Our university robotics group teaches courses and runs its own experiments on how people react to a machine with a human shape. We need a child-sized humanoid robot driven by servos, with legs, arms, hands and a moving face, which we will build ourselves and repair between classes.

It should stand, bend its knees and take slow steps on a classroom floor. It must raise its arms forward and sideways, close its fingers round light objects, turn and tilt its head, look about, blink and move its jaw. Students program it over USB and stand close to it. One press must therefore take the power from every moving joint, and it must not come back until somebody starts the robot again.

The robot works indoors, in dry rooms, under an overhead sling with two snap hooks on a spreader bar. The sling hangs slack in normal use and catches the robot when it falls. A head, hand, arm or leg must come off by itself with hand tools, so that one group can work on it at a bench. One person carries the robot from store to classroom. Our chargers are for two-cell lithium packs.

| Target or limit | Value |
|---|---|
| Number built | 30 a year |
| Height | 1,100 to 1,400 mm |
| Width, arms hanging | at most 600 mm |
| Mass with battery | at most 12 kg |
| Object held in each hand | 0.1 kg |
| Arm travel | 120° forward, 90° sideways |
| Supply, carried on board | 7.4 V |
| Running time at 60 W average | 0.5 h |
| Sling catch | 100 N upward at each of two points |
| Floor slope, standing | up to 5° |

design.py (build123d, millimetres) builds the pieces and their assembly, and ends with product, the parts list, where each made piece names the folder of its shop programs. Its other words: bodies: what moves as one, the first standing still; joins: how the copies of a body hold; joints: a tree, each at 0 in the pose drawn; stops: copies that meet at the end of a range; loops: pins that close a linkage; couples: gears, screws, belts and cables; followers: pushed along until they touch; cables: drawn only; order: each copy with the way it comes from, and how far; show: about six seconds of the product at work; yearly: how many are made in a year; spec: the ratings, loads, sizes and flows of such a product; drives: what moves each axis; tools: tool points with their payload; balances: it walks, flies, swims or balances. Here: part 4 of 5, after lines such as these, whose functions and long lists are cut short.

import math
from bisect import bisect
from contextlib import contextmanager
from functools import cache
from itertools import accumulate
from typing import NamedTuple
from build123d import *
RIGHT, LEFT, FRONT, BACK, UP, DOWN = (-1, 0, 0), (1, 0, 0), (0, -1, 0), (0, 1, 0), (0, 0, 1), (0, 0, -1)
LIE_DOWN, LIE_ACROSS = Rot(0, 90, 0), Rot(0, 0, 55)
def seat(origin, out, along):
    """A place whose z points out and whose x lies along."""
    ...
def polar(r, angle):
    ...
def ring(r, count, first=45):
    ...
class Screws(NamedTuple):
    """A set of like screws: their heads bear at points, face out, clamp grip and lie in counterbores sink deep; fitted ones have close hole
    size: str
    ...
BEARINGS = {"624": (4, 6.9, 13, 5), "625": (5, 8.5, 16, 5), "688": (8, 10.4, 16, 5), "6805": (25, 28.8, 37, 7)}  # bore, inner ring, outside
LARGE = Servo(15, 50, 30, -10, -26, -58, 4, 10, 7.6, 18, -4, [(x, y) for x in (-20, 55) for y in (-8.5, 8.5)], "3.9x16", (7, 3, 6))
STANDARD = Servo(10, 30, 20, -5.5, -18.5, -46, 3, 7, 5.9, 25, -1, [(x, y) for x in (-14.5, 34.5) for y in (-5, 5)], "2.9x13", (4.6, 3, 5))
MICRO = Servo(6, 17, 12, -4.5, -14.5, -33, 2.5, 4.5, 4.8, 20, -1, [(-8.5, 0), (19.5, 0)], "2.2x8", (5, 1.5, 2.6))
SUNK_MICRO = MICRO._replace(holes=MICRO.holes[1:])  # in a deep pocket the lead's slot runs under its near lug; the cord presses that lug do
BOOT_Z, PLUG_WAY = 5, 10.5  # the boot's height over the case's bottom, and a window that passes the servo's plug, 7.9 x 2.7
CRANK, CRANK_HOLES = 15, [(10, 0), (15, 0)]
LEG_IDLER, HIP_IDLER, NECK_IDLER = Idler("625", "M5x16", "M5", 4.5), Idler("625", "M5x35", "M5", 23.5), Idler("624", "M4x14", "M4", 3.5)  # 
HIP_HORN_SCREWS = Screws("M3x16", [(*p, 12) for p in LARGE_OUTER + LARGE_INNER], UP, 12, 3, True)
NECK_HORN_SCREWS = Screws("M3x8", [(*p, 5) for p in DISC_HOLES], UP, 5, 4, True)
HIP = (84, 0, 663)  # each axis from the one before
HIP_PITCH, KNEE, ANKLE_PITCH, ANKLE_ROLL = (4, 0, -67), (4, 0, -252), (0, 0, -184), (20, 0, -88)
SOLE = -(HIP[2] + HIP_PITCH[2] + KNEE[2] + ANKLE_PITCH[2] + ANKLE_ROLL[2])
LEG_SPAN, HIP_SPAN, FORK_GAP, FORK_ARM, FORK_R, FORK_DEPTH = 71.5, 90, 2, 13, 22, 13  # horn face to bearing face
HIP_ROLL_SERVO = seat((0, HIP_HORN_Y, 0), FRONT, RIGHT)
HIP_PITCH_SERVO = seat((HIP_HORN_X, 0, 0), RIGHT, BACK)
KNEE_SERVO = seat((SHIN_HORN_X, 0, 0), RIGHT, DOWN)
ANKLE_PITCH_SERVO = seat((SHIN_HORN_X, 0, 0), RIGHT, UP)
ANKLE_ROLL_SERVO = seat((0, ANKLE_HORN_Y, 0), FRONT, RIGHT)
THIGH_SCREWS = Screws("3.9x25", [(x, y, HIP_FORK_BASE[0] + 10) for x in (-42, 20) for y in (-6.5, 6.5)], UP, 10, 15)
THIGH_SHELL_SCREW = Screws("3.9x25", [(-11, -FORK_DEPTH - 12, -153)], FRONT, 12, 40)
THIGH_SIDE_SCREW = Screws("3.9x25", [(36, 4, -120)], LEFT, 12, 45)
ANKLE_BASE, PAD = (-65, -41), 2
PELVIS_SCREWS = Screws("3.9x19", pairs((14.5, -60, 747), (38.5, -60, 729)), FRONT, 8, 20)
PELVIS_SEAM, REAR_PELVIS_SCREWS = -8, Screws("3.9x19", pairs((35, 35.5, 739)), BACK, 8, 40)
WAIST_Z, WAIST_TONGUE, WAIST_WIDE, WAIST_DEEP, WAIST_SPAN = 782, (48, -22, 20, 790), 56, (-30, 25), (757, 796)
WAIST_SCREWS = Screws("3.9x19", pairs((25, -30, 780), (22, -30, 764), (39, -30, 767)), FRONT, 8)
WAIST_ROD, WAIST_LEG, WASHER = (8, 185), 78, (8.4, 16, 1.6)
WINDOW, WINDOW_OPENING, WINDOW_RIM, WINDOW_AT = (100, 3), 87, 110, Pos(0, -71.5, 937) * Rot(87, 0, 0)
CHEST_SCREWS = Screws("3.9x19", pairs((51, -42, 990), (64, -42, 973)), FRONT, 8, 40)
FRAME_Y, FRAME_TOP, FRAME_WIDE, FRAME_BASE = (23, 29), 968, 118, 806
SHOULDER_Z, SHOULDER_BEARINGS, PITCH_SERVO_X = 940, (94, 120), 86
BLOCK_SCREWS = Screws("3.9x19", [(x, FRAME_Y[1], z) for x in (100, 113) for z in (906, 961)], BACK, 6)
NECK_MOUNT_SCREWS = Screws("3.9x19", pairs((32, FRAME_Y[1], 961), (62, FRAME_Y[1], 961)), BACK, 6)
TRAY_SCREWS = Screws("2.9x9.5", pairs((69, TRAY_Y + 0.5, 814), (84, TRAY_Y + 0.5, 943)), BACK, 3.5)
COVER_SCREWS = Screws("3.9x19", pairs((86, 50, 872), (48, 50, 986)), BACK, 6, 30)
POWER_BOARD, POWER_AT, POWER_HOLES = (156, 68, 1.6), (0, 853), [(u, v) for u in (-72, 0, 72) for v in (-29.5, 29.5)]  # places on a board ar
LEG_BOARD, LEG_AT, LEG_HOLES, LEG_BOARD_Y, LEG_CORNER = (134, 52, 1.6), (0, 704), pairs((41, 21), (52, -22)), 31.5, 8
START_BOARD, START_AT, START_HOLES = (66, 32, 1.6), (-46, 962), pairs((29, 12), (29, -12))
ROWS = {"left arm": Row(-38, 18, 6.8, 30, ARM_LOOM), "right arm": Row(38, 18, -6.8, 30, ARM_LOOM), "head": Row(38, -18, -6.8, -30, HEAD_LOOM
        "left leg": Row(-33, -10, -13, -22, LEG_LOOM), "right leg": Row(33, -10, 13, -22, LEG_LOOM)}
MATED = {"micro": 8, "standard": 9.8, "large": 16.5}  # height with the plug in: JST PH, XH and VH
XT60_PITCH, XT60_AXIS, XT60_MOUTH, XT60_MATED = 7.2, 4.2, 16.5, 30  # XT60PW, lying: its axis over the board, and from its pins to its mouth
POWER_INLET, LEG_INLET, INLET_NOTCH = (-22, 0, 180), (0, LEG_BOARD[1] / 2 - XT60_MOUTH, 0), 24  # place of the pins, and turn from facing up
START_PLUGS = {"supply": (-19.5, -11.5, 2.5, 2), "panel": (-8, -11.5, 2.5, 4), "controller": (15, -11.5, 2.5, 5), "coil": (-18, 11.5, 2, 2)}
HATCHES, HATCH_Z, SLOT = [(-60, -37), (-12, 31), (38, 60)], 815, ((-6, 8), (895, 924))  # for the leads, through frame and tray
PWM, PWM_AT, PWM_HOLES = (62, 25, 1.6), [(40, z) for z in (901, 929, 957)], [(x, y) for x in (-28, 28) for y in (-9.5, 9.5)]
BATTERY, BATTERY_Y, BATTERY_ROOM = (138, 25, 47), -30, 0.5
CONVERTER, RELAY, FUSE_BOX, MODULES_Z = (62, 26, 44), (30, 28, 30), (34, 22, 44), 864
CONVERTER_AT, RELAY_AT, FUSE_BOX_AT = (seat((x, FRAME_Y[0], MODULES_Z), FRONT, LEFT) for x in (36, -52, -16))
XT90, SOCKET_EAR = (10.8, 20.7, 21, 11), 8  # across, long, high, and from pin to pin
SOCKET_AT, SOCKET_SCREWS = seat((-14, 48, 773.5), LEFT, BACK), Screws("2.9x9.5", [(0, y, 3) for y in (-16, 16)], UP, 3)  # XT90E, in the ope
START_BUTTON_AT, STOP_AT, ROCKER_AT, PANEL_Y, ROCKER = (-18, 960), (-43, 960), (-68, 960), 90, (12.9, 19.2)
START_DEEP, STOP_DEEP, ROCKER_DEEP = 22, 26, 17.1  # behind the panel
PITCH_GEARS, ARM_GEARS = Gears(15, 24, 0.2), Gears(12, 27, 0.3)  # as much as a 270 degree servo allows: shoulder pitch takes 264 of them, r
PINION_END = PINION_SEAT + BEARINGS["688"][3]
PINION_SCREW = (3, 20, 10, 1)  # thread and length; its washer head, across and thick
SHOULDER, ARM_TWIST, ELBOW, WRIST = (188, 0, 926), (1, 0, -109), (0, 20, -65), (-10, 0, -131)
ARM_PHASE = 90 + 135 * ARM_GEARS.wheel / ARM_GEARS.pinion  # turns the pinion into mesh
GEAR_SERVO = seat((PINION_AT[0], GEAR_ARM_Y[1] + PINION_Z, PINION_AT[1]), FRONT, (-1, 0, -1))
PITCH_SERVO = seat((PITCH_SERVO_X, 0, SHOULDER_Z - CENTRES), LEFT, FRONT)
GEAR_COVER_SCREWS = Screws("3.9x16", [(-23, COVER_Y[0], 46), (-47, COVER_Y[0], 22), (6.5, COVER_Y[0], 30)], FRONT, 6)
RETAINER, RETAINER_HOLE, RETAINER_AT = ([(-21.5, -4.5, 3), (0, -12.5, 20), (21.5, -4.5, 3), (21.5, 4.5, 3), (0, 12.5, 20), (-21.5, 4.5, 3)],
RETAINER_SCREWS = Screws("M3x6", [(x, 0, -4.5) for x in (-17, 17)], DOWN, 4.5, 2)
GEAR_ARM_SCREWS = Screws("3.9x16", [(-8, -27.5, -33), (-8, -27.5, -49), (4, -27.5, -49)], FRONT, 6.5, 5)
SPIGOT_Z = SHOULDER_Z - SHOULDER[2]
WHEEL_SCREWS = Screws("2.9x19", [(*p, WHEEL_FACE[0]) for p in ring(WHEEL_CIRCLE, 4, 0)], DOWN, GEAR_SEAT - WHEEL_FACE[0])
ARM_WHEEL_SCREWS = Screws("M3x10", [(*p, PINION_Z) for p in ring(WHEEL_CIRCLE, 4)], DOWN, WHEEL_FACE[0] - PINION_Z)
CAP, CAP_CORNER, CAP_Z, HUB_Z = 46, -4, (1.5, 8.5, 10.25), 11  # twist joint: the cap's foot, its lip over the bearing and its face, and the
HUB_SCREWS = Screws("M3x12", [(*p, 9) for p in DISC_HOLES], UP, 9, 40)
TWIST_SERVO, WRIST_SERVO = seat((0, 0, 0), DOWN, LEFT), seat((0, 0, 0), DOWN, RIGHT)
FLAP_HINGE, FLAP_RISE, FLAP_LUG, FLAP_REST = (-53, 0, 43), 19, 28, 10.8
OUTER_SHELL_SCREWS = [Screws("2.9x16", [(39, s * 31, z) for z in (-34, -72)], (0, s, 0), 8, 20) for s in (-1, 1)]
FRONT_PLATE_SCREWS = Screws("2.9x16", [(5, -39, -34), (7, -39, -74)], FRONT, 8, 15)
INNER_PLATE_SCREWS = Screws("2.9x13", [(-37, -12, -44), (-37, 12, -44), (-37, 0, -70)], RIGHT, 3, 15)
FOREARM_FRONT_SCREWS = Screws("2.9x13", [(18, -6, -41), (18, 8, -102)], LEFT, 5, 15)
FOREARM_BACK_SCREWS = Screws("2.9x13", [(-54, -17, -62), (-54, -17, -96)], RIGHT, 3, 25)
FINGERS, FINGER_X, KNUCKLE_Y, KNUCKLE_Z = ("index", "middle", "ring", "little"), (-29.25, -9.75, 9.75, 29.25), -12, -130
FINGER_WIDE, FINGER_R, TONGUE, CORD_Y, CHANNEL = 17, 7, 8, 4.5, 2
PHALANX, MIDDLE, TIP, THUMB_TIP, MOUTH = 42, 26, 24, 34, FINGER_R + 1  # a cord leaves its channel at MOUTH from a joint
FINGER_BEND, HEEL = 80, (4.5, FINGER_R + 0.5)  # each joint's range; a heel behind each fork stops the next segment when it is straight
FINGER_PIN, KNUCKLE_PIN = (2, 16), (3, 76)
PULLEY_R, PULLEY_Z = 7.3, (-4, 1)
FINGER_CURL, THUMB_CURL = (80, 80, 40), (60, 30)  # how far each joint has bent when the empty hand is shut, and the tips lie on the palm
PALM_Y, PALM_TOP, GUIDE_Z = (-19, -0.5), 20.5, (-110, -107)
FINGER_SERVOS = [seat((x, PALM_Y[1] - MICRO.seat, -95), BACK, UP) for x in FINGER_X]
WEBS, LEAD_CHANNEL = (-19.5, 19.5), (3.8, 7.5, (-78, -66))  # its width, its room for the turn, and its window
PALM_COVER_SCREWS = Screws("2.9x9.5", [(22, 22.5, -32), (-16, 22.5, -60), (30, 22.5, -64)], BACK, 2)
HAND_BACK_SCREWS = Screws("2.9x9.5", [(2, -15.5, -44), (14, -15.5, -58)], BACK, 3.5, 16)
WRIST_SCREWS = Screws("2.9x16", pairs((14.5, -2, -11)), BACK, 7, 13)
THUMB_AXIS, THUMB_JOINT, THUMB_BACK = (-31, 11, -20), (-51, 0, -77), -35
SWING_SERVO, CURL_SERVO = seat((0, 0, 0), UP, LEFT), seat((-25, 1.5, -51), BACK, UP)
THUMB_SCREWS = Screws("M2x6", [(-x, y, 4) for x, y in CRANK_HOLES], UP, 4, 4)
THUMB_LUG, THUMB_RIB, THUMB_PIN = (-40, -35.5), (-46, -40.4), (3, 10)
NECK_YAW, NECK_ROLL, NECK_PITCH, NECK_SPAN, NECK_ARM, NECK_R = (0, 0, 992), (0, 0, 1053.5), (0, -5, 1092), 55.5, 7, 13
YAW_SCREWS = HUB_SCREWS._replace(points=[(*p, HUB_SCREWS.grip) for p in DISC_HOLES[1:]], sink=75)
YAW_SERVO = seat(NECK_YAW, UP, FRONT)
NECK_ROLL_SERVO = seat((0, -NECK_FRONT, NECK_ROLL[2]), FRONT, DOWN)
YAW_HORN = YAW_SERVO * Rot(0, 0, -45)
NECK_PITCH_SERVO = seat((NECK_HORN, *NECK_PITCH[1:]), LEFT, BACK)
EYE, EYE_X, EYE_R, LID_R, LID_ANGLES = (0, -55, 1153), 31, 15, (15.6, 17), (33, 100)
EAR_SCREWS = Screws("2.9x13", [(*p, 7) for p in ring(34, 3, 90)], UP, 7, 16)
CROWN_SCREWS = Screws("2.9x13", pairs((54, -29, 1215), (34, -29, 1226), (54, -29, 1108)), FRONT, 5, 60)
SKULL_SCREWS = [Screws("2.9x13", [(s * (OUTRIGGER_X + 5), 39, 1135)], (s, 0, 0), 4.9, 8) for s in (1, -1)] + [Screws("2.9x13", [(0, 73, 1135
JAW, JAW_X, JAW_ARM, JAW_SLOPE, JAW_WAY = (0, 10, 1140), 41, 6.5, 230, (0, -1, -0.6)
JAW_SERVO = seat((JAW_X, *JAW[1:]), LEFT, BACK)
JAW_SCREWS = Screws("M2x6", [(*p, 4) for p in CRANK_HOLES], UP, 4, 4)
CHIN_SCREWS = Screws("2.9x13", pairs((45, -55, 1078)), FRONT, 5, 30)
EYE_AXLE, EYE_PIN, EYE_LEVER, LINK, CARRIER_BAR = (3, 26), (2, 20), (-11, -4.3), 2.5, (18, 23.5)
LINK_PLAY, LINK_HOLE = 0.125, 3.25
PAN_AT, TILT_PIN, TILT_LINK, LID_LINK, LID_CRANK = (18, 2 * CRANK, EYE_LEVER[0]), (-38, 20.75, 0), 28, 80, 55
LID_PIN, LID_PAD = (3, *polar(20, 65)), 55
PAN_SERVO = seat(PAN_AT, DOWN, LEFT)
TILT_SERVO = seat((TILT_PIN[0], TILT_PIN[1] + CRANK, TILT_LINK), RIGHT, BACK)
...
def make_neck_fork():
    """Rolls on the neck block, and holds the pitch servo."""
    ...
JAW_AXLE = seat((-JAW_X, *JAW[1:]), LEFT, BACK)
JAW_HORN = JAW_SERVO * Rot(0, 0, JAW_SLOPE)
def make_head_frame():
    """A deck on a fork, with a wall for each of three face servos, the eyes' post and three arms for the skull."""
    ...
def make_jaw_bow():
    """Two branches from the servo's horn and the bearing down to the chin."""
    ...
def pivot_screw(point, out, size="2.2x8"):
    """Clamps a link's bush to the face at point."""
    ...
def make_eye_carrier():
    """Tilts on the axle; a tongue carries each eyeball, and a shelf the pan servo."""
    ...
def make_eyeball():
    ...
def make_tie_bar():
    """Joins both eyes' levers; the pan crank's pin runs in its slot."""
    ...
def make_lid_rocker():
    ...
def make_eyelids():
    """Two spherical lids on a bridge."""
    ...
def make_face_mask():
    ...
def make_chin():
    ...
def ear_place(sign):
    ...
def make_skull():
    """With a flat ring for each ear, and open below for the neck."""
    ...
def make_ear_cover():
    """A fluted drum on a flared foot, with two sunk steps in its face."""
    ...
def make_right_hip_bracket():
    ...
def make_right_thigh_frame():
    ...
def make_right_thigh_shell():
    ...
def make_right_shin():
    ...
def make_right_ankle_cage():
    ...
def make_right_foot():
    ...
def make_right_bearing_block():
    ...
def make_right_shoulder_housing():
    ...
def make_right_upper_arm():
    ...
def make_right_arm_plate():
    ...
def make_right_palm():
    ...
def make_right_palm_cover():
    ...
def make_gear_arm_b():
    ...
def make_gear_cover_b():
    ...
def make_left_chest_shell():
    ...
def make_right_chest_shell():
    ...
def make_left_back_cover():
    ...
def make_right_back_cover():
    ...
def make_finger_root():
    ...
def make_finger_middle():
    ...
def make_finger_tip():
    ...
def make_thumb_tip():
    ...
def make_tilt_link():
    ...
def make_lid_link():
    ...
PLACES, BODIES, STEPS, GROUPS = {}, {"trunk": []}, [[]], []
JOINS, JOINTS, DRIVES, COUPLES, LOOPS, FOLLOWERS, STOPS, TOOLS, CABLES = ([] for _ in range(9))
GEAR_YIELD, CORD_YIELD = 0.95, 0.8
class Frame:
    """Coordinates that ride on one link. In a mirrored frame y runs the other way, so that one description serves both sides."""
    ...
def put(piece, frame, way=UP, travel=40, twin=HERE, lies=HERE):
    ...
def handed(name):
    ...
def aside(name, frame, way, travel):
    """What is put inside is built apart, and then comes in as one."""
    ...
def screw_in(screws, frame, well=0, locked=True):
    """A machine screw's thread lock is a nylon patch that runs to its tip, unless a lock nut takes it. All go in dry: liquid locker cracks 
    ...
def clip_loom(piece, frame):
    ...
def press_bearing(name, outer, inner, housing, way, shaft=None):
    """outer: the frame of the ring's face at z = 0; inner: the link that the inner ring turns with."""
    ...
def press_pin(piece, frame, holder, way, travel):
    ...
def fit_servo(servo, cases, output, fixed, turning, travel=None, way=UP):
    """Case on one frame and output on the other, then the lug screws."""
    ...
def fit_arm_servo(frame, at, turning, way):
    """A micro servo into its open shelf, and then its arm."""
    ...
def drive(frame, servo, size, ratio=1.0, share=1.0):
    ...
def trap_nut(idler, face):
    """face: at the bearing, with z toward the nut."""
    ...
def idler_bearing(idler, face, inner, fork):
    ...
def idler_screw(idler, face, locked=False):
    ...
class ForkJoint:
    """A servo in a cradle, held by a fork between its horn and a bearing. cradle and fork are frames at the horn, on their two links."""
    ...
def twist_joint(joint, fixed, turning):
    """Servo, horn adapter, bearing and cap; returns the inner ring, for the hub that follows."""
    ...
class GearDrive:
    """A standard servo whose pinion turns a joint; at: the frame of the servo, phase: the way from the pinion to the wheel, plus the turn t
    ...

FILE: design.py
def close_gearbox(gears, housing, limb):
    """With the limb in place: gear arm with its wheel, pinion, cover and both axle screws."""
    with aside(limb.link + " gear arm", limb, FRONT, 15):
        put(("Gear arm A", "Gear arm B"), limb)
        wheel = put("Arm wheel", limb * ARM_WHEEL_AT, UP, 10)
        screw_in(ARM_WHEEL_SCREWS, limb * ARM_WHEEL_AT)
    screw_in(GEAR_ARM_SCREWS, limb)
    gears.fit_pinion()
    gears.mesh(wheel)
    with aside(limb.link + " gear cover", housing, FRONT, 16):
        cover = put(("Gear cover A", "Gear cover B"), housing)
        press_bearing("625", housing * WHEEL_AXLE * Pos(0, 0, -BEARINGS["625"][3]), limb, cover, UP)
        put("Bearing retainer", housing * RETAINER_AT, UP, 12)
        screw_in(RETAINER_SCREWS, housing * RETAINER_AT)
    screw_in(GEAR_COVER_SCREWS, housing)
    put("Pinion screw", gears.shaft * Pos(0, 0, PINION_END), UP, PINION_SCREW[1] + 2)
    idler_screw(LEG_IDLER, limb * WHEEL_AXLE, locked=True)
    idler_screw(LEG_IDLER, housing * LUG_AXLE)


TRUNK = Frame("trunk")
SIDES = {"left": TRUNK, "right": Frame("trunk", Rot(0, 0, 180), True)}
BANDED = ["Pitch servo", "Pitch servo middle case"]


class Leg:
    def __init__(self, side):
        self.side, lean = side, POSE[side]["hip_pitch"]
        self.pelvis = SIDES[side] * Pos(HIP)
        self.hip = self.pelvis.hinge(f"{side} hip roll", (0, 0, 0), FRONT, (-10, 30))
        self.thigh = (self.hip * Pos(HIP_PITCH)).hinge(f"{side} hip pitch", (0, 0, 0), RIGHT, (-25, 80), lean, after={f"{side} arm twist": -60, f"{side} shoulder roll": 5})
        self.shin = (self.thigh * Pos(KNEE)).hinge(f"{side} knee", (0, 0, 0), LEFT, (0, 90))
        self.ankle = (self.shin * Pos(ANKLE_PITCH)).hinge(f"{side} ankle pitch", (0, 0, 0), RIGHT, (-30, 30), -lean)
        self.foot = (self.ankle * Pos(ANKLE_ROLL)).hinge(f"{side} ankle roll", (0, 0, 0), FRONT, (-20, 20))
        self.roll = ForkJoint(self.hip, self.pelvis * HIP_ROLL_SERVO, self.hip * HIP_ROLL_SERVO, LEG_SPAN, ["Roll servo"], HIP_HORN_SCREWS)
        self.pitch = ForkJoint(self.thigh, self.hip * Pos(HIP_PITCH) * HIP_PITCH_SERVO, self.thigh * HIP_PITCH_SERVO, HIP_SPAN, BANDED, idler=HIP_IDLER)
        self.knee = ForkJoint(self.shin, self.shin * KNEE_SERVO, self.thigh * Pos(KNEE) * KNEE_SERVO, LEG_SPAN, BANDED)
        self.ankle_pitch = ForkJoint(self.ankle, self.shin * Pos(ANKLE_PITCH) * ANKLE_PITCH_SERVO, self.ankle * ANKLE_PITCH_SERVO, LEG_SPAN, BANDED)
        self.ankle_roll = ForkJoint(self.foot, self.ankle * Pos(ANKLE_ROLL) * ANKLE_ROLL_SERVO, self.foot * ANKLE_ROLL_SERVO, LEG_SPAN, ["Roll servo"])

    def build(self):
        side = self.side
        with aside(f"{side} leg", self.hip, DOWN, 90):
            self.roll.bearing(put(handed("hip bracket"), self.hip))
            self.pitch.servo()
            with aside(f"{side} thigh", self.thigh, DOWN, 60):
                self.knee.bearing(put(handed("thigh frame"), self.thigh, lies=LIE_DOWN))
                self.pitch.bearing(put("Hip fork", self.thigh, UP, 10))
                screw_in(THIGH_SCREWS, self.thigh)
            self.pitch.close()
            with aside(f"{side} shin", self.shin, DOWN, 60):
                put(handed("shin"), self.shin, lies=LIE_DOWN)
                self.knee.servo()
                self.ankle_pitch.servo()
            self.knee.close()
            with aside(f"{side} ankle", self.ankle, DOWN, 60):
                self.ankle_pitch.bearing(put(handed("ankle cage"), self.ankle))
                self.ankle_roll.servo()
            self.ankle_pitch.close()
            with aside(f"{side} foot", self.foot, DOWN, 50):
                foot = put(handed("foot"), self.foot, lies=LIE_ACROSS)
                self.ankle_roll.bearing(foot)
                JOINS.append([put("Sole pad", self.foot * Pos(0, 0, SOLE + PAD / 2), DOWN, 10, Rot(180, 0, 0)), foot, "glue"])
            self.ankle_roll.close()
            clip_loom("Small clip", self.shin * SHIN_CLIP)
            clip_loom("Medium clip", self.thigh * THIGH_CLIP)
            put(handed("thigh shell"), self.thigh, FRONT, 100)
            screw_in(THIGH_SHELL_SCREW, self.thigh)
            screw_in(THIGH_SIDE_SCREW, self.thigh)
        self.roll.close()


class Hand:
    def __init__(self, side, frame):
        self.side, self.frame, self.digits = side, frame, []
        self.thumb = (frame * Pos(THUMB_AXIS)).hinge(f"{side} thumb swing", (0, 0, 0), DOWN, (0, 80), POSE[side]["thumb_swing"])

    def digit(self, name, holder, root, servo, segments, angle, curl, **after):
        """A servo with its pulley, and segments that one cord bends."""
        frames, at, shares = [], root, [bend / curl[0] for bend in curl]
        for joint, (_, length), share in zip((name, name + " second joint", name + " third joint"), segments, shares):
            frames.append(at.hinge(joint, (0, 0, 0), FRONT, (0, FINGER_BEND if frames else curl[0]), angle * share, **(after if not frames else {})))
            at = frames[-1] * Pos(0, 0, -length)
        shaft = servo.hinge(name + " servo", (0, 0, 0), UP)
        unit = fit_servo(SUNK_MICRO, ["Micro servo"], "Micro servo spline", servo, shaft, 26)
        put("Pulley", shaft, UP, 8)
        screw_in(Screws("M2x6", [(0, 0, PULLEY_Z[1])], UP, 0), shaft)
        with aside(name, root, DOWN, 30):
            parts = [put(segments[0][0], frames[0])]
            for (piece, _), before, frame in zip(segments[1:], frames, frames[1:]):
                parts.append(put(piece, frame, DOWN, 20))
                press_pin("Finger pin", frame.on(before) * seat((0, -FINGER_PIN[1] / 2, 0), BACK, LEFT), parts[-2], DOWN, 20)
        chord = lambda a: 2 * (polar(MOUTH, a / 2)[0] - polar(CORD_Y, a / 2)[1])  # the cord's way across a joint
        ratio = round(math.degrees(sum(chord(0) - chord(bend) for bend in curl) / (PULLEY_R + 0.3)) / curl[0], 2)
        lever = (chord(0) - chord(curl[0])) / math.radians(curl[0])  # of the cord at the knuckle: only this share of the servo's work is done there
        drive(frames[0], unit, "micro", ratio, CORD_YIELD * lever / (PULLEY_R + 0.3) / ratio)
        COUPLES.append({"follows": shaft.link, "drive": name, "ratio": ratio, "cable": True})
        # the cord sets only the sum of the bends, so a finger wraps what it holds
        COUPLES.extend({"follows": frame.link, "drive": name, "ratio": share, "cable": True} for frame, share in zip(frames[1:], shares[1:]))
        STOPS.extend({"joint": frame.link, "at": round(-angle * share, 1), "between": [part, before]} for frame, share, part, before in zip(frames, shares, parts, [holder, *parts]))
        self.digits.append((servo, shaft, root, frames, [length for _, length in segments]))

    def build(self):
        side, hand, pose = self.side, self.frame, POSE[self.side]
        clear = {self.thumb.link: 5 - pose["thumb_swing"], **{f"{side} {finger} finger": -pose["fingers"] for finger in FINGERS}}  # before the thumb can close fully
        self.palm = put(handed("palm"), hand)
        drive(self.thumb, fit_arm_servo(hand * Pos(THUMB_AXIS), SWING_SERVO, self.thumb * Rot(0, 0, 180), BACK), "micro")
        with aside(f"{side} thumb base", self.thumb, RIGHT, 30):
            base = put(handed("thumb base"), self.thumb)
            root = self.thumb * Pos(THUMB_JOINT)
            self.digit(f"{side} thumb", base, root, self.thumb * CURL_SERVO, [("Finger root", PHALANX), ("Thumb tip", THUMB_TIP)], pose["thumb"], THUMB_CURL, after=clear)
            press_pin("Thumb pin", root * seat((0, -FINGER_PIN[1] / 2, 0), BACK, LEFT), base, DOWN, 20)
        screw_in(THUMB_SCREWS, self.thumb)
        press_pin("Thumb pivot", hand * Pos(THUMB_AXIS) * Pos(0, 0, THUMB_RIB[0]), self.palm, DOWN, 12)
        for finger, x, servo in zip(FINGERS, FINGER_X, FINGER_SERVOS):
            self.digit(f"{side} {finger} finger", self.palm, hand * Pos(x, KNUCKLE_Y, KNUCKLE_Z) * Rot(0, 0, 90), hand * servo,
                       [("Finger root", PHALANX), ("Finger middle", MIDDLE), ("Finger tip", TIP)], pose["fingers"], FINGER_CURL)
        press_pin("Knuckle pin", hand * seat((-KNUCKLE_PIN[1] / 2, KNUCKLE_Y, KNUCKLE_Z), LEFT, BACK), self.palm, UP, 80)
        put(handed("hand back"), hand, FRONT, 30)
        screw_in(HAND_BACK_SCREWS, hand)
        put(handed("palm cover"), hand, LEFT, 80)
        screw_in(PALM_COVER_SCREWS, hand)
        TOOLS.append({"on": self.palm, "at": hand.point((0, PALM_TOP, GUIDE_Z[0])), "payload_kg": 0.1})


class Arm:
    def __init__(self, side):
        self.side, pose, trunk = side, POSE[side], SIDES[side]
        self.trunk = trunk
        self.shoulder = (trunk * Pos(SHOULDER)).hinge(f"{side} shoulder pitch", (SHOULDER_BEARINGS[1] - SHOULDER[0], 0, SPIGOT_Z), RIGHT, (-45, 120), pose["shoulder_pitch"])
        self.upper = self.shoulder.hinge(f"{side} shoulder roll", (0, 0, 0), FRONT, (0, 90), pose["shoulder_roll"])
        self.twist = (self.upper * Pos(ARM_TWIST)).hinge(f"{side} arm twist", (0, 0, 0), DOWN, (-80, 80), pose["arm_twist"])
        self.elbow = (self.twist * Pos(ELBOW) * Rot(0, 0, -90)).flipped()
        self.forearm = self.elbow.hinge(f"{side} elbow", (0, 0, 0), FRONT, (0, 110), pose["elbow"])
        self.wrist = (self.forearm * Pos(WRIST)).hinge(f"{side} wrist twist", (0, 0, 0), UP, (-85, 85), pose["wrist"])
        self.hand = Hand(side, (self.wrist * Pos(0, 0, -HUB_Z) * Rot(0, 0, 180)).flipped())
        self.pitch_gears = GearDrive(self.shoulder, trunk * PITCH_SERVO, pose["shoulder_pitch"], -90, -1, PITCH_GEARS)
        self.roll_gears = GearDrive(self.upper, self.shoulder * GEAR_SERVO, pose["shoulder_roll"], ARM_PHASE, 1)
        self.elbow_gears = GearDrive(self.forearm, self.elbow * GEAR_SERVO, pose["elbow"], ARM_PHASE, 1)

    def build(self):
        side, trunk, hand, name = self.side, self.trunk, self.hand.frame, lambda piece: handed(piece)[::-1]
        self.pitch_gears.servo()
        self.pitch_gears.fit_pinion()
        screw_in(Screws("M3x20", [(0, 0, PINION_END)], UP, 0), self.pitch_gears.shaft)
        with aside(f"{side} shoulder", trunk, LEFT, 45):
            holder = put(handed("bearing block"), trunk)
            rings = [press_bearing("6805", trunk * seat((x, 0, SHOULDER_Z), inward, UP), self.shoulder, holder, DOWN) for x, inward in zip(SHOULDER_BEARINGS, (LEFT, RIGHT))]
            housing = put(handed("shoulder housing"), self.shoulder, LEFT, 36)
            JOINS.extend([inner, housing, "press"] for inner in rings)
            self.pitch_gears.mesh(put("Shoulder wheel", self.shoulder * WHEEL_AT, DOWN, 12))
            screw_in(WHEEL_SCREWS, self.shoulder * WHEEL_AT)
        screw_in(BLOCK_SCREWS, trunk)
        trap_nut(LEG_IDLER, self.shoulder * LUG_AXLE)
        self.roll_gears.servo()
        with aside(f"{side} upper arm", self.upper, BACK, 75):
            idler_bearing(LEG_IDLER, self.upper * LUG_AXLE, self.shoulder, put(handed("upper arm"), self.upper))
            inner = twist_joint(self.twist, self.upper * Pos(ARM_TWIST) * TWIST_SERVO, self.twist * TWIST_SERVO)
            JOINS.append([inner, put(name("elbow housing"), self.elbow, DOWN, 15), "press"])
            screw_in(HUB_SCREWS, self.elbow * ELBOW_HUB)
            trap_nut(LEG_IDLER, self.elbow * LUG_AXLE)
            self.elbow_gears.servo()
            put("Inner arm plate", self.upper, RIGHT, 20)
            screw_in(INNER_PLATE_SCREWS, self.upper)
        close_gearbox(self.roll_gears, self.shoulder, self.upper)
        with aside(f"{side} forearm", self.forearm, DOWN, 50):
            idler_bearing(LEG_IDLER, self.forearm * LUG_AXLE, self.elbow, put(name("forearm"), self.forearm))
            inner = twist_joint(self.wrist, self.forearm * Pos(WRIST) * WRIST_SERVO, self.wrist * WRIST_SERVO)
            JOINS.append([inner, put("Wrist hub", hand, DOWN, 15, Rot(0, 0, 180)), "press"])
            screw_in(HUB_SCREWS, hand * WRIST_HUB)
            with aside(f"{side} hand", hand, DOWN, 25):
                self.hand.build()
            screw_in(WRIST_SCREWS, hand)
        close_gearbox(self.elbow_gears, self.elbow, self.forearm)
        for limb in (self.upper, self.forearm):
            clip_loom("Large clip", limb * LUG_CLIP)
        put(name("forearm front shell"), self.forearm, LEFT, 30)
        screw_in(FOREARM_FRONT_SCREWS, self.forearm)
        put(name("forearm back shell"), self.forearm, RIGHT, 40)
        screw_in(FOREARM_BACK_SCREWS, self.forearm)
        self.housing = housing

    def cover(self):
        side, upper = self.side, self.upper
        put(handed("arm plate"), upper, FRONT, 20)
        screw_in(FRONT_PLATE_SCREWS, upper)
        shell = put("Outer arm shell", upper, LEFT, 40)
        for screws in OUTER_SHELL_SCREWS:
            screw_in(screws, upper)
        leaf = (self.shoulder * Pos(FLAP_HINGE)).hinge(f"{side} flap", (0, 0, 0), FRONT, (0, 60), holds_by="hand")
        flap = put("Shoulder flap", leaf, UP, 20)
        press_pin("Flap pin", self.shoulder * Pos(FLAP_HINGE) * seat((0, -FLAP_LUG - 6, 0), BACK, LEFT), self.housing, DOWN, 72)
        FOLLOWERS.append({"joint": leaf.link, "between": [flap, shell], "toward": -1})


def pivot(screw, frame):
    put("Link bush", frame * screw_places(screw)[0], UP, 4)
    screw_in(screw, frame)


class Head:
    def __init__(self):
        self.neck = TRUNK.hinge("neck yaw", NECK_YAW, UP, (-70, 70))
        self.fork = self.neck.hinge("neck roll", NECK_ROLL, BACK, (-25, 25))
        self.head = self.fork.hinge("neck pitch", NECK_PITCH, LEFT, (-25, 25))
        self.eye = self.head * Pos(EYE)
        self.jaw = self.head.hinge("jaw", JAW, LEFT, (0, 15))
        self.carrier = self.eye.hinge("eye tilt", (0, 0, 0), LEFT, (-25, 25))
        self.lids = self.eye.hinge("eyelids", (0, 0, 0), LEFT, (0, 50))
        self.pan = self.carrier.hinge("eye pan", PAN_AT, UP, (-25, 25))

    def crank(self, name, frame, servo, spin, pin, out, lever, length, piece):
        """A micro servo whose arm moves a pin on a lever through a link."""
        arm = (self.eye * servo).hinge(name + " servo", (0, 0, 0), UP, angle=spin)
        unit = fit_arm_servo(self.eye, servo, arm, UP)
        tip = (servo * Rot(0, 0, spin) * Pos(CRANK, 0, 0)).position
        drive(frame, unit, "micro", lever / CRANK, CORD_YIELD)  # the linkage's ratio changes along its way
        link = frame.hinge(name + " link", pin, LEFT)
        put(piece, link * seat(Vector(pin) + Vector(out) * LINK_PLAY, out, tip - Vector(pin)), out, 8)
        pivot(pivot_screw(pin, out), frame)
        pivot(pivot_screw((CRANK, 0, 0), UP, "M2x5"), arm)
        LOOPS.append({"between": [link.link, arm.link], "at": self.eye.point(tip), "axis": list(LEFT)})

    def eyes(self, frame):
        with aside("eye carrier", self.carrier, UP, 40):
            put("Eye carrier", self.carrier)
            arm = self.pan * PAN_SERVO * Rot(0, 0, 90)
            drive(self.pan, fit_arm_servo(self.carrier, PAN_SERVO, arm, BACK), "micro")
        put("Lid rocker", self.lids, UP, 20)
        press_pin("Eye axle", self.eye * seat((-EYE_AXLE[1] / 2, 0, 0), LEFT, BACK), frame, DOWN, 55)
        balls = [(self.carrier * Pos(s * EYE_X, 0, 0)).hinge(f"{side} eye", (0, 0, 0), UP) for side, s in (("left", 1), ("right", -1))]
        for ball in balls:
            press_pin("Eye pin", ball * Pos(0, 0, -EYE_PIN[1] / 2), put("Eyeball", ball, FRONT, 25), DOWN, 22)
        lever = (0, CRANK, EYE_LEVER[0])
        bar = balls[0].hinge("eye tie bar", lever, UP) * Pos(-EYE_X, CRANK, EYE_LEVER[0] - LINK_PLAY - LINK)
        put("Tie bar", bar, LEFT, 75)
        for ball in balls:
            pivot(pivot_screw(lever, DOWN), ball)
        pivot(pivot_screw((CRANK, 0, 0), UP, "M2x5"), arm)
        LOOPS.append({"between": [bar.link, balls[1].link], "at": balls[1].point(lever), "axis": list(UP)})
        LOOPS.append({"between": [bar.link, self.pan.link], "at": arm.point((CRANK, 0, 0)), "axis": list(UP), "type": "slot", "along": list(BACK)})
        self.crank("eye tilt", self.carrier, TILT_SERVO, 180, TILT_PIN, RIGHT, TILT_PIN[1], TILT_LINK, "Tilt link")
        self.crank("eyelid", self.lids, LID_SERVO, LID_CRANK, LID_PIN, LEFT, math.hypot(*LID_PIN[1:]), LID_LINK, "Lid link")
        put("Eyelids", self.lids, (0, -math.cos(math.radians(LID_PAD)), math.sin(math.radians(LID_PAD))), 20)
        screw_in(LID_SCREWS, self.lids * LID_SEAT)

    def build(self):
        neck, fork, head = self.neck, self.fork, self.head
        roll = ForkJoint(fork, neck * NECK_ROLL_SERVO, fork * NECK_ROLL_SERVO, NECK_SPAN, ["Standard servo"], NECK_HORN_SCREWS)
        pitch = ForkJoint(head, fork * NECK_PITCH_SERVO, head * NECK_PITCH_SERVO, NECK_SPAN, ["Standard servo"], NECK_HORN_SCREWS)
        JOINS.append([twist_joint(neck, TRUNK * YAW_SERVO, neck * YAW_HORN), put("Neck block", neck, UP, 15), "press"])
        screw_in(YAW_SCREWS, neck * YAW_HORN, YAW_SCREWS.sink)
        roll.servo()
        with aside("neck fork", fork, UP, 40):
            roll.bearing(put("Neck fork", fork))
            pitch.servo()
        roll.close()
        with aside("head", head, UP, 40):
            frame = put("Head frame", head)
            pitch.bearing(frame)
            self.eyes(frame)
            trap_nut(NECK_IDLER, head * JAW_AXLE)
            drive(self.jaw, fit_arm_servo(head, JAW_SERVO, self.jaw * JAW_HORN, UP), "micro")
        pitch.close()
        with aside("jaw", self.jaw, JAW_WAY, 50):
            idler_bearing(NECK_IDLER, self.jaw * JAW_AXLE, head, put("Jaw bow", self.jaw))
        screw_in(JAW_SCREWS, self.jaw * JAW_HORN)
        idler_screw(NECK_IDLER, head * JAW_AXLE)

    def cover(self):
        head = self.head
        put("Skull", head, BACK, 130)
        for screws in SKULL_SCREWS:
            screw_in(screws, head)
        put("Face mask", head, FRONT, 70)
        screw_in(CROWN_SCREWS, head)
        put("Chin", self.jaw, FRONT, 50)
        screw_in(CHIN_SCREWS, self.jaw)
        for s in (1, -1):
            put("Ear cover", head * ear_place(s), UP, 10)
            screw_in(EAR_SCREWS, head * ear_place(s))


def build_waist():
    put("Waist bracket", TRUNK, UP, 40)
    screw_in(WAIST_SCREWS, TRUNK)
    put("Chest frame", TRUNK, UP, 40)
    put("Waist rod", TRUNK * seat((WAIST_ROD[1] / 2, 0, WAIST_Z), LEFT, BACK), UP, 180)
    for trunk in SIDES.values():
        put("Washer M8", trunk * seat((WAIST_LEG, 0, WAIST_Z), LEFT, BACK), UP, 20)
        put("Lock nut M8", trunk * seat((WAIST_LEG + WASHER[2], 0, WAIST_Z), LEFT, BACK), UP, 20)
    put("Neck mount", TRUNK, UP, 30)
    screw_in(NECK_MOUNT_SCREWS, TRUNK)


def build_electrics():
    for piece, at, size in (("Converter", CONVERTER_AT, CONVERTER), ("Relay", RELAY_AT, RELAY), ("Fuse box", FUSE_BOX_AT, FUSE_BOX)):
        put(piece, TRUNK * at, UP, 90)
        screw_in(module_screws(size), TRUNK * at)
    socket = put("Battery socket", TRUNK * SOCKET_AT, UP, 20)
    screw_in(SOCKET_SCREWS, TRUNK * SOCKET_AT)
    put("Battery", TRUNK * Pos(0, BATTERY_Y, FRAME_BASE), FRONT, 40)
    JOINS.append([put("Battery plug", TRUNK * SOCKET_AT, UP, 20), socket, "press"])  # its sprung pins hold it
    put("Battery strap", TRUNK, FRONT, 25)
    screw_in(battery_screws(), TRUNK)
    put("Board tray", TRUNK, BACK, 10)
    screw_in(TRAY_SCREWS, TRUNK)
    clip_loom("Medium clip", TRUNK * HEAD_CLIP)
    for trunk in SIDES.values():
        clip_loom("Medium clip", trunk * PELVIS_CLIP)
        clip_loom("Large clip", trunk * CHEST_CLIP)
    for piece, boards in board_screws().items():
        for at, screws in boards:
            put(piece, TRUNK * at, UP, 20)
            screw_in(screws, TRUNK * at)


def cover_trunk():
    put("Pelvis shell", TRUNK, FRONT, 100)
    screw_in(PELVIS_SCREWS, TRUNK)
    put("Rear pelvis shell", TRUNK, BACK, 80)
    screw_in(REAR_PELVIS_SCREWS, TRUNK)
    with aside("breastplate", TRUNK, FRONT, 100):
        half = put("Left chest shell", TRUNK, lies=LIE_DOWN)
        put("Window", TRUNK * WINDOW_AT * Pos(0, 0, 0.1), RIGHT, 60)
        JOINS.append([put("Right chest shell", TRUNK, RIGHT, 60, lies=LIE_DOWN), half, "glue"])
    screw_in(CHEST_SCREWS, TRUNK)
    with aside("back cover", TRUNK, BACK, 80):
        halves = put("Left back cover", TRUNK, lies=LIE_DOWN), put("Right back cover", TRUNK, RIGHT, 20, lies=LIE_DOWN)
        JOINS.append([*halves, "glue"])
        for button, (x, z) in (("Start button", START_BUTTON_AT), ("Stop button", STOP_AT)):
            put(button, TRUNK * seat((x, PANEL_Y, z), BACK, UP), UP, 30)
            put("Panel nut", TRUNK * seat((x, PANEL_Y - 2, z), FRONT, UP), UP, 30)
        JOINS.append([put("Rocker switch", TRUNK * seat((ROCKER_AT[0], PANEL_Y, ROCKER_AT[1]), BACK, UP), UP, 20), halves[1], "snap"])
    screw_in(COVER_SCREWS, TRUNK)


LEGS, ARMS, FACE = [Leg(side) for side in SIDES], [Arm(side) for side in SIDES], Head()
put("Pelvis beam", TRUNK)
for leg in LEGS:
    leg.roll.servo()
build_waist()
for limb in (*LEGS, *ARMS, FACE):
    limb.build()
build_electrics()
for limb in (*ARMS, FACE):
    limb.cover()
cover_trunk()


# ================================================================ leads and cords
# Battery: 7.4 V, 5.5 Ah, 30 C. Its own lead ends in an XT90 plug, in the open behind the waist: pulled, it isolates the pack, and takes the charger's lead.
# Legs: socket -> relay (100 A) -> 60 A fuse -> XT60 -> leg board, in 10 AWG. There 10 large servos (6 A each at stall, 60 A in all), each on a JST VH socket (10 A) behind a 2.5 A fuse.
# Arms and head: relay -> 40 A fuse -> converter (6 V, 50 A; it takes 38 A) -> XT60 -> power board, in 12 AWG. There 13 standard servos (2.3 A) on JST XH (3 A) behind 1.1 A fuses,
#   and 16 micro servos (0.8 A) on JST PH (2 A) behind 0.3 A fuses: 42.7 A in all. The fuses on the boards hold a servo's lasting current, trip in seconds under a stall, and reset themselves.
# Logic: socket -> 3 A fuse -> start board -> switch -> step-up to 9 V, 0.3 A -> controller, whose 5 V, I2C bus and output enable run on to the three PWM boards.
# Stop: switch -> stop button -> start button, bridged by a self-holding relay on the start board -> coil of the power relay. The stop cuts both servo rails, and they stay off until start is pressed.
#   The controller reads that line: when it falls it halts and blanks all pulses, and after a start it wakes the servos one by one. It also reads the battery, and below 6.8 V sounds the buzzer.
# Addresses: PWM board 1 is 0x40 as bought; a solder bridge on A0 makes board 2 0x41, and one on A1 makes board 3 0x42.
# Pulses: PWM board 1 -> both legs, 2 -> left arm, 3 -> right arm, and the head from the spare channels of 1 and 2, by ribbons with one keyed plug a limb.
#   Each servo's own lead plugs into a latching extension lead beside the servo, and that runs on to its socket. The potentiometers stay inside the servos; there are no brakes.
LEAD, RIBBON, CORD, ELASTIC, FEED, MAIN = 1.6, 1.3, 0.6, 1.2, 4.4, 5.5
PANEL_FOLD = 22
BUNDLE = [(0, 0), *ring(1.8, 6, 0), *ring(3.2, 6, 30)]
BOARDS = {name: [TRUNK * at for at, _ in boards] for name, boards in board_screws().items()}


def on(frame, *points, along=None):
    """Points of a way; in a straight channel, along is its direction."""
    return [(frame.link, Vector(frame.point(p)), along and Vector(frame.way(along))) for p in points]


def headings(way):
    legs = [(b[1] - a[1]).normalized() for a, b in zip(way, way[1:])]
    smooth = [legs[0], *((a + b).normalized() for a, b in zip(legs, legs[1:])), legs[-1]]
    return [u if along is None else along for (_, _, along), u in zip(way, smooth)]


def cable(d, finish, way):
    CABLES.append({"d": d, "finish": finish, "through": [[link, [round(v, 2) for v in p], [round(v, 3) for v in u]] for (link, p, _), u in zip(way, headings(way))]})


def strand(way, k):
    """The way of one lead of a bundle."""
    out, side = [], Vector(1, 0.3, 0)
    for (link, p, along), u in zip(way, headings(way)):
        side = (side - u * side.dot(u)).normalized()
        out.append((link, p + side * BUNDLE[k][0] + u.cross(side) * BUNDLE[k][1], along))
    return out


def bent(d, finish, *corners):
    """A lead on the trunk that runs straight from corner to corner, and rounds each at a little over three diameters."""
    points = [Vector(p) for p in corners]
    legs = [b - a for a, b in zip(points, points[1:])]
    way = on(TRUNK, points[0], along=legs[0])
    for p, before, after in zip(points[1:], legs, legs[1:]):
        back = min(3.1 * d * math.tan(math.radians(before.get_angle(after)) / 2), 0.98 * before.length / (1 + (before is not legs[0])), 0.98 * after.length / (1 + (after is not legs[-1])))
        way += on(TRUNK, p - before.normalized() * back, along=before) + on(TRUNK, p + after.normalized() * back, along=after)
    cable(d, finish, way + on(TRUNK, points[-1], along=legs[-1]))


def socket_u(row, k):
    return row.u + (k - (len(row.servos) - 1) / 2) * row.pitch


def board_of(limb):
    return BOARDS["Leg board" if "leg" in limb else "Power board"][0]


def plug(limb, k):
    """Down through a servo's plug."""
    row, top = ROWS[limb], POWER_BOARD[2]
    return on(board_of(limb), *((socket_u(row, k), row.v, z) for z in (top + MATED[row.servos[k]] + 1, top)), along=DOWN)


def loom(limb, finish, way, leads):
    """leads: each servo's own start, and the point of the way at which it joins the bundle (None: it goes straight to its header)."""
    for k, (start, joins) in enumerate(leads):
        cable(LEAD, finish, start + (strand(way, k)[joins:] if joins is not None else []) + plug(limb, k))

def boot_lead(frame, servo, lead, out):
    """From a servo's boot through its pocket's window: lead is as for servo_pocket, and out counts from the case."""
    x, z = -servo.near - servo.boot[1], servo.bottom + BOOT_Z
    if lead == "end":
        return on(frame, (x, 0, z), (-servo.near - out, 0, z), along=RIGHT)
    way, across = (Vector(DOWN), BOOT_Z) if lead == "floor" else (Vector(0, lead, 0), servo.width / 2)
    return on(frame, (x, 0, z), along=way + Vector(RIGHT)) + on(frame, *(Vector(x - 1.8, 0, z) + way * far for far in (4.5, across + out)), along=way)


def turned_lead(frame, way, r=5, back=None):
    """From a micro servo's boot through a quarter turn toward way, or through a half turn and back along the case."""
    boot, way = Vector(-MICRO.near - MICRO.boot[1], 0, MICRO.bottom + BOOT_Z), Vector(way).normalized()
    start = on(frame, boot, along=RIGHT) + on(frame, boot + (way + Vector(RIGHT)) * r, along=way)
    return start if back is None else start + on(frame, *(boot + way * 2 * r + Vector(x, 0, 0) for x in (0, back)), along=LEFT)


def finger_lead(hand, servo, x):
    """Two leads lie side by side in each web of the palm."""
    web = min(WEBS, key=lambda at: abs(at - x))
    lane = web + math.copysign(LEAD / 2 + 0.1, x - web)
    way = turned_lead(servo, (0, lane - x, 0), abs(lane - x) / 2, 21) + on(hand, (lane, -7, -73), along=(0, 1, 0.3)) + on(hand, (lane, 1, -71.5), along=(0, 1, 0.1))
    return way + on(hand, *([(lane + 8, 8 + (lane - web), -69), (-1, 9 + (lane - web), -64)] if web < 0 else [(lane - 5, 8, -65)]))


def clipped(frame, d, way):
    """Through a clip, along its y or against it."""
    x, _, z = loom_centre(d)
    return on(frame, *((x, way * y, z) for y in both(CLIP_STRAP[0] / 2 + 1)), along=(0, way, 0))


def wire_leg(leg):
    """A loop behind the hip is over 30 longer than its two joints pull it at their limits."""
    trunk = SIDES[leg.side]
    way = (on(leg.shin, (6, 38, -150)) + clipped(leg.shin * SHIN_CLIP, SMALL_LOOM, -1) + on(leg.shin, (4, 30, -70), (4, 36, -25)) + on(leg.thigh, (6, 33, -222))
           + clipped(leg.thigh * THIGH_CLIP, MEDIUM_LOOM, -1) + on(leg.thigh, (14, 36, -104), (44, 78, -72), (58, 104, -26)) + on(leg.hip, (60, 108, -54), (46, 102, -22), (24, 84, 0))
           + on(trunk, (98, 56, 692)) + clipped(trunk * PELVIS_CLIP, MEDIUM_LOOM, 1) + on(trunk, (53, 58, 704)))
    slack = [(53, 32, -82), (42, 50, -64), (12, 60, -58)] + ([(-16, 56, -54), (-27, 36, -38), (-30, 10, -36), (-30, -18, -34), (-24, -38, -44), (-14, -44, -66), (-4, -41, -62), (-10, -33, -42), (-23, -18, -33), (-24, 10, -34), (-20, 32, -24)]
                                                             if leg.side == "right" else [(-4, 64, -34), (0, 54, -2)])
    loom(leg.side + " leg", "#d2601a plastic", way, [
        (boot_lead(leg.ankle_roll.cradle, LARGE, "end", 12) + on(leg.ankle, *slack), 0), (boot_lead(leg.ankle_pitch.cradle, LARGE, 1, 8) + on(leg.shin, (12, 34, -184)), 0),
        (boot_lead(leg.knee.cradle, LARGE, -1, 7), 5), (boot_lead(leg.pitch.cradle, LARGE, 1, 4) + on(leg.hip, (-3, -10, -92), (0, 24, -89), (8, 58, -90), (22, 68, -76), (42, 88, -50)), 12),
        (boot_lead(leg.roll.cradle, LARGE, "end", 12) + on(trunk, (117, 13, 672), (112, 22, 690), (98, 44, 702)), 15)])


def through_tray(k):
    return on(TRUNK, (4, 24, 901 + 4 * k), (4, 42, 900 + 4 * k), (5 - 4 * k, 55, 890))


def wire_arm(arm):
    """Loops hang behind the wrist, the elbow and the shoulder: each is over 30 longer than its joints pull it at their limits."""
    hand, trunk = arm.hand.frame, arm.trunk
    way = (on(hand, (7, 10, -52), (6, 14.5, -26), (6, 27, -8)) + on(arm.forearm, (-44, 44, -143), (-60, 54, -108), (-26, 47, -76)) + clipped(arm.forearm * LUG_CLIP, LARGE_LOOM, 1)
           + on(arm.forearm, (-22, 54, -10)) + on(arm.elbow, (-55, 76, 2), (-72, 86, 42)) + on(arm.upper, (0, 94, -106), (-15, 56, -76)) + clipped(arm.upper * LUG_CLIP, LARGE_LOOM, 1)
           + on(arm.upper, (-13, 51, -14)) + on(arm.shoulder, (0, 72, 12), (-14, 90, 34), (-38, 84, 28), (-48, 58, 4)) + clipped(trunk * CHEST_CLIP, LARGE_LOOM, 1) + on(trunk, (88, 45, 920), (74, 58, 908), (50, 62, 890)))
    fingers = [(finger_lead(hand, servo, x), 0) for (servo, *_), x in zip(arm.hand.digits[1:], FINGER_X)]
    thumb = (turned_lead(arm.hand.digits[0][0], UP, 6) + on(arm.hand.thumb, (-30, -13, -64.5), along=(-0.8, 1, 0.1))
             + on(arm.hand.thumb, (-33.5, -7, -57), along=UP) + on(arm.hand.thumb, (-33.5, -4, -32), (-28, 10, -6), (-10, 14, 10)) + on(hand, (-14, 27, -8)))
    swing = turned_lead(hand * Pos(THUMB_AXIS) * SWING_SERVO, FRONT, 4.8, 26) + on(hand, (-2, 6, -43), (3, 13, -35))
    inward = 0 if arm.side == "left" else 2
    loom(arm.side + " arm", "black rubber", way, [
        *fingers, (thumb, 3), (swing, 1), (boot_lead(arm.forearm * Pos(WRIST) * WRIST_SERVO, STANDARD, 1, 15), 5), (boot_lead(arm.elbow_gears.at, STANDARD, "floor", 14), 10),
        (boot_lead(arm.upper * Pos(ARM_TWIST) * TWIST_SERVO, STANDARD, -1, 18), 12), (boot_lead(arm.roll_gears.at, STANDARD, "floor", 12), 19),
        (boot_lead(arm.pitch_gears.at, STANDARD, "floor", 8) + on(trunk, (16, 10, 908)) + through_tray(inward), None)])


def string_fingers(hand):
    """A cord from each pulley to the fingertip closes it, and an elastic along its back opens it. The cord is nylon monofilament, and so a spring in series:
    the servo's lasting pull of 9 N stretches it 2, which is 15 degrees of the servo, and a grip is stored no further than that past touching."""
    for servo, shaft, root, frames, lengths in hand.digits:
        thumb, segments = len(frames) == 2, list(zip(frames, lengths))
        groove = on(servo.on(shaft), (*polar(PULLEY_R + 0.1, -64 if thumb else 128), sum(PULLEY_Z) / 2))
        guides = on(root, (10, 0, 10)) if thumb else on(root, (23.6, 0, 23), (22.2, 0, 19.6), (14, 0, 13.2), (6.5, 0, 7.9))
        cable(CORD, "black", groove + guides + [p for frame, length in segments for p in on(frame, (CORD_Y, 0, -MOUTH), (CORD_Y, 0, MOUTH - length), along=DOWN)])
        back = [p for frame, length in segments for p in on(frame, *((-CORD_Y, 0, z) for z in (0, -MOUTH, MOUTH - length, -length)), along=DOWN)]
        cable(ELASTIC, "black rubber", on(root, (thumb - CORD_Y, 0, 16), (thumb - CORD_Y, 0, MOUTH), (-CORD_Y, 0, 0), along=DOWN) + back[:-1])


def wire_head(face):
    """A loop behind the neck is over 30 longer than a full nod and turn pull it."""
    way = on(face.head, (-22, 40, 1134), (-22, 40, 1120), along=DOWN) + on(face.fork, (-15, 60, 1096)) + on(face.neck, (-7, 90, 1076), (-2, 82, 1050), (0, 42, 1036)) + on(TRUNK, (0, 42, 1005), (2, 48, 980))
    way += clipped(TRUNK * HEAD_CLIP, MEDIUM_LOOM, 1) + on(TRUNK, (1, 52, 922), (0, 60, 896), (-10, 62, 868), (-30, 59, 848))
    loom("head", "black rubber", way, [
        (turned_lead(face.carrier * PAN_SERVO, DOWN, 3.5) + on(face.carrier, (9, 38, 35)) + on(face.eye, (12, 62, 44), (-14, 74, 34), (-40, 88, 14), (-30, 95, -8)), 0),
        (turned_lead(face.eye * TILT_SERVO, DOWN, 5, 16) + on(face.eye, (-4, 62, 32), (-22, 74, 28), (-38, 90, 12), (-28, 96, -8)), 0),
        (turned_lead(face.eye * LID_SERVO, DOWN, 5, 10) + on(face.eye, (-34, 91, -2), (-27, 95, -11)), 0),
        (turned_lead(face.head * JAW_SERVO, DOWN, 5, 24) + on(face.head, (-2, 42, 1144), (-8, 54, 1147), (-20, 52, 1146)), 0),
        (boot_lead(face.fork * NECK_PITCH_SERVO, STANDARD, 1, 3) + on(face.fork, (-15, -12, 1109.5), (-13, 10, 1108), (-10, 34, 1108), (-11, 46, 1104)), 2),
        (boot_lead(face.neck * NECK_ROLL_SERVO, STANDARD, 1, 7) + on(face.neck, (24, 11, 1058), (28, 28, 1062), (18, 42, 1052), (7, 38, 1030)), 6),
        (boot_lead(TRUNK * YAW_SERVO, STANDARD, "floor", 8) + on(TRUNK, (1, 10, 920)) + through_tray(1), None)])


def inlet(name, at, pole, d):
    """A point 13.5 past the end of the mated plug, and the pin, of a board's XT60; pole is 1 for plus."""
    frame, top = BOARDS[name][0] * Pos(*at[:2], 0) * Rot(0, 0, at[2]), POWER_BOARD[2]
    return [frame.point((pole * XT60_PITCH / 2, XT60_MATED + 13.5, top + XT60_AXIS)), frame.point((pole * XT60_PITCH / 2, 0, top + d / 2))]


def start_pin(name, pin, rise=16):
    """From a pin of the start board up through its plug."""
    u, v, pitch, pins = START_PLUGS[name]
    return [BOARDS["Start board"][0].point((u + (pin - (pins + 1) / 2) * pitch, v, START_BOARD[2] + z)) for z in (0, rise)]


def wire_supply():
    """The heavy leads. Under the three units in the chest they turn back through the hatches, and between the units they loop forward."""
    socket, z, red, black = TRUNK * SOCKET_AT, HATCH_Z, "red rubber", "black rubber"
    (relay_x, relay_y, relay_z), (fuse_x, fuse_y, fuse_z), (converter_x, converter_y, converter_z) = (
        at.position + Vector(0, -size[1], -size[2] / 2) for at, size in ((RELAY_AT, RELAY), (FUSE_BOX_AT, FUSE_BOX), (CONVERTER_AT, CONVERTER)))  # the front's lower edge
    studs = MODULES_Z + 17
    for pole, finish, x, stud in ((1, red, 54, (relay_x - 2, 8, relay_z)), (-1, black, 44, (fuse_x - 12, 8, fuse_z))):
        pin = lambda out: socket.point((0, -pole * XT90[3] / 2, out))
        _, y, level = pin(0)
        bent(MAIN, finish, (x, BATTERY_Y + BATTERY[1] / 2, 830), (x, -8, 830), (x, 12, z), (x, 43, z), (x, y - 2, level), pin(1 + XT90[2]))
        bent(MAIN, finish, pin(-SOCKET_EAR - 5), (-x, y - 2, level), (-x, 42, z), (-x, 8, z), stud)
        (x, y, _), end = inlet("Leg board", LEG_INLET, pole, MAIN)
        bent(MAIN, finish, (x - 5, 3.5, fuse_z), (x - 5, 3.5, z), (x, y, z), (x, y, LEG_AT[1] + LEG_INLET[1] + XT60_MATED), end)
        turn, end = inlet("Power board", POWER_INLET, pole, FEED)
        bent(FEED, finish, (turn[0], 14, converter_z), (turn[0], 14, turn[2]), turn, end)
        x0, x1, y = fuse_x + 9 - 4 * pole, converter_x - 11 + 4 * pole, -20 - 3 * pole
        bent(FEED, finish, (x0, fuse_y, studs), (x0, y, studs), (x1, y, studs), (x1, converter_y, studs))
    bent(MAIN, red, (relay_x - 8, relay_y, MODULES_Z + 8), (relay_x - 8, -24, MODULES_Z + 8), (fuse_x - 9, -24, studs), (fuse_x - 9, fuse_y, studs))
    bent(LEAD, red, (relay_x + 8, 0, relay_z), (relay_x + 8, 0, 838), (fuse_x - 10, -9, 836), (fuse_x - 10, -9, fuse_z + 5), (fuse_x - 10, fuse_y, fuse_z + 5))
    for pin, finish in ((1, black), (2, red)):
        x, level = -2 * pin, 912 + 2 * pin
        bent(LEAD, finish, *start_pin("supply", pin, 14 + 2 * pin), (x, 46, 942), (x, 40, level), (x, 14, level), (x - 2, 14, fuse_z + FUSE_BOX[2]))
        bent(LEAD, "yellow rubber", *start_pin("coil", pin, 12 + 2 * pin), (x - 6, 52, 962), (x - 3, 52, 942), (x, 43, level - 5), (x, 19, level - 5), (-24, 15 - 3 * pin, 893), (relay_x + 3 * pin, 12, 891), (relay_x + 3 * pin, 12, relay_z + RELAY[2]))


def wire_controls():
    """Panel, controller and PWM boards."""
    post = lambda at, dz, deep: [(at[0], PANEL_Y - deep - out, at[1] + dz) for out in (6, 0)]
    switch, stop, start = (lambda dz, at=at, deep=deep: post(at, dz, deep) for at, deep in ((ROCKER_AT, ROCKER_DEEP), (STOP_AT, STOP_DEEP), (START_BUTTON_AT, START_DEEP)))
    for pin, finish, end, aside in ((1, "red", switch(3), -4), (2, "yellow", start(-4), 0), (3, "yellow", stop(-4), 0), (4, "red", switch(-3), 0)):
        foot, top = start_pin("panel", pin, 29)  # these four fold under the back cover, and let it lie 150 off while their plug goes in
        (x, y, _), z = top, 928 + 2.5 * pin
        bent(LEAD, finish + " rubber", foot, top, (x, y, z), (PANEL_FOLD, y, z), (PANEL_FOLD, y - 10.5, z), (end[0][0] + aside, y - 10.5, z), (end[0][0], y - 10.5, end[0][2]), end[1])
    bent(LEAD, "red rubber", *switch(-3)[::-1], *stop(4))
    bent(LEAD, "yellow rubber", *stop(-4)[::-1], *start(4))
    controller, boards = BOARDS["Controller"][0], BOARDS["PWM board"]
    over = lambda frame, u, v, rise=7: [frame.point((u, v, PWM[2] + 8.5 + z)) for z in (rise, 0)]
    for pin, finish, v in ((1, "black rubber", -20), (4, "red rubber", -18)):
        bent(LEAD, finish, *start_pin("controller", pin, 15), *(controller.point(p) for p in ((-50, v - 10, 14), (-50, v, 7), (-36.3, v, 7))))
    bent(RIBBON, "grey rubber", *start_pin("controller", 3, 18), *over(controller, 22, -24, 9))
    bent(RIBBON, "grey rubber", *over(controller, 20, 24)[::-1], *over(boards[0], 29, 0))
    for lower, upper, u in ((boards[0], boards[1], -29), (boards[1], boards[2], 29)):
        bent(RIBBON, "grey rubber", *over(lower, u, 0)[::-1], *over(upper, u, 0))
    for k, u, limb in ((0, 7, "left leg"), (0, 19.5, "right leg"), (1, -7, "left arm"), (2, 7, "right arm"), (0, -7, "head"), (1, 19.5, "head")):
        row, x = ROWS[limb], 13 - u / 8
        down = [(x, 52, 860), (x, 46, 818), (x, 31, 795), (x, 31, 755), (x, 50, 730), (x, 58, 700)] if "leg" in limb else []
        bent(RIBBON, "grey rubber", *over(boards[k], u, -8, 8)[::-1], *down, *over(board_of(limb), row.u + (limb == "head") * (6 * k - 3), row.header, 9))


for leg in LEGS:
    wire_leg(leg)
for arm in ARMS:
    wire_arm(arm)
    string_fingers(arm.hand)
wire_head(FACE)
wire_supply()
wire_controls()


def copies(piece, shape):
    return [place * shape for place in PLACES[piece]]


if __name__ == "__main__":
    assembly = Compound(children=[
        *copies("Pelvis beam", make_pelvis_beam()),  # Pelvis beam
        *copies("Pelvis shell", make_pelvis_shell()),  # Pelvis shell
        *copies("Rear pelvis shell", make_rear_pelvis_shell()),  # Rear pelvis shell
        *copies("Waist bracket", make_waist_bracket()),  # Waist bracket
        *copies("Chest frame", make_chest_frame()),  # Chest frame
        *copies("Battery strap", make_battery_strap()),  # Battery strap
        *copies("Neck mount", make_neck_mount()),  # Neck mount
        *copies("Board tray", make_board_tray()),  # Board tray
        *copies("Left chest shell", make_left_chest_shell()),  # Left chest shell
        *copies("Right chest shell", make_right_chest_shell()),  # Right chest shell
        *copies("Left back cover", make_left_back_cover()),  # Left back cover
        *copies("Right back cover", make_right_back_cover()),  # Right back cover
        *copies("Hip fork", make_hip_fork()),  # Hip fork
        *copies("Pinion", make_pinion()),  # Pinion
        *copies("Arm pinion", make_arm_pinion()),  # Arm pinion
        *copies("Shoulder wheel", make_shoulder_wheel()),  # Shoulder wheel
        *copies("Arm wheel", make_arm_wheel()),  # Arm wheel
        *copies("Bearing cap", make_bearing_cap()),  # Bearing cap
        *copies("Horn adapter", make_horn_adapter()),  # Horn adapter
        *copies("Bearing retainer", make_bearing_retainer()),  # Bearing retainer
        *copies("Gear arm A", make_gear_arm_a()),  # Gear arm A
        *copies("Gear arm B", make_gear_arm_b()),  # Gear arm B
        *copies("Gear cover A", make_gear_cover_a()),  # Gear cover A
        *copies("Gear cover B", make_gear_cover_b()),  # Gear cover B
        *copies("Outer arm shell", make_outer_arm_shell()),  # Outer arm shell
        *copies("Inner arm plate", make_inner_arm_plate()),  # Inner arm plate
        *copies("Shoulder flap", make_shoulder_flap()),  # Shoulder flap
        *copies("Wrist hub", make_wrist_hub()),  # Wrist hub
        *copies("Finger root", make_finger_root()),  # Finger root
        *copies("Finger middle", make_finger_middle()),  # Finger middle
        *copies("Finger tip", make_finger_tip()),  # Finger tip
        *copies("Thumb tip", make_thumb_tip()),  # Thumb tip
        *copies("Pulley", make_pulley()),  # Pulley
        *copies("Neck block", make_neck_block()),  # Neck block
        *copies("Neck fork", make_neck_fork()),  # Neck fork
        *copies("Head frame", make_head_frame()),  # Head frame
        *copies("Jaw bow", make_jaw_bow()),  # Jaw bow
        *copies("Eye carrier", make_eye_carrier()),  # Eye carrier
        *copies("Eyeball", make_eyeball()),  # Eyeball
        *copies("Tie bar", make_tie_bar()),  # Tie bar
        *copies("Tilt link", make_tilt_link()),  # Tilt link
        *copies("Lid link", make_lid_link()),  # Lid link
        *copies("Lid rocker", make_lid_rocker()),  # Lid rocker
        *copies("Eyelids", make_eyelids()),  # Eyelids
        *copies("Face mask", make_face_mask()),  # Face mask
        *copies("Chin", make_chin()),  # Chin
        *copies("Skull", make_skull()),  # Skull
        *copies("Ear cover", make_ear_cover()),  # Ear cover
        *copies("Left hip bracket", make_left_hip_bracket()),  # Left hip bracket
        *copies("Right hip bracket", make_right_hip_bracket()),  # Right hip bracket
        *copies("Left thigh frame", make_left_thigh_frame()),  # Left thigh frame
        *copies("Right thigh frame", make_right_thigh_frame()),  # Right thigh frame
        *copies("Left thigh shell", make_left_thigh_shell()),  # Left thigh shell
        *copies("Right thigh shell", make_right_thigh_shell()),  # Right thigh shell
        *copies("Left shin", make_left_shin()),  # Left shin
        *copies("Right shin", make_right_shin()),  # Right shin
        *copies("Left ankle cage", make_left_ankle_cage()),  # Left ankle cage
        *copies("Right ankle cage", make_right_ankle_cage()),  # Right ankle cage
        *copies("Left foot", make_left_foot()),  # Left foot
        *copies("Right foot", make_right_foot()),  # Right foot
        *copies("Left bearing block", make_left_bearing_block()),  # Left bearing block
        *copies("Right bearing block", make_right_bearing_block()),  # Right bearing block
        *copies("Left shoulder housing", make_left_shoulder_housing()),  # Left shoulder housing
        *copies("Right shoulder housing", make_right_shoulder_housing()),  # Right shoulder housing
        *copies("Left upper arm", make_left_upper_arm()),  # Left upper arm
        *copies("Right upper arm", make_right_upper_arm()),  # Right upper arm
        *copies("Left arm plate", make_left_arm_plate()),  # Left arm plate
        *copies("Right arm plate", make_right_arm_plate()),  # Right arm plate
        *copies("Left palm", make_left_palm()),  # Left palm
        *copies("Right palm", make_right_palm()),  # Right palm
        *copies("Left palm cover", make_left_palm_cover()),  # Left palm cover
        *copies("Right palm cover", make_right_palm_cover()),  # Right palm cover
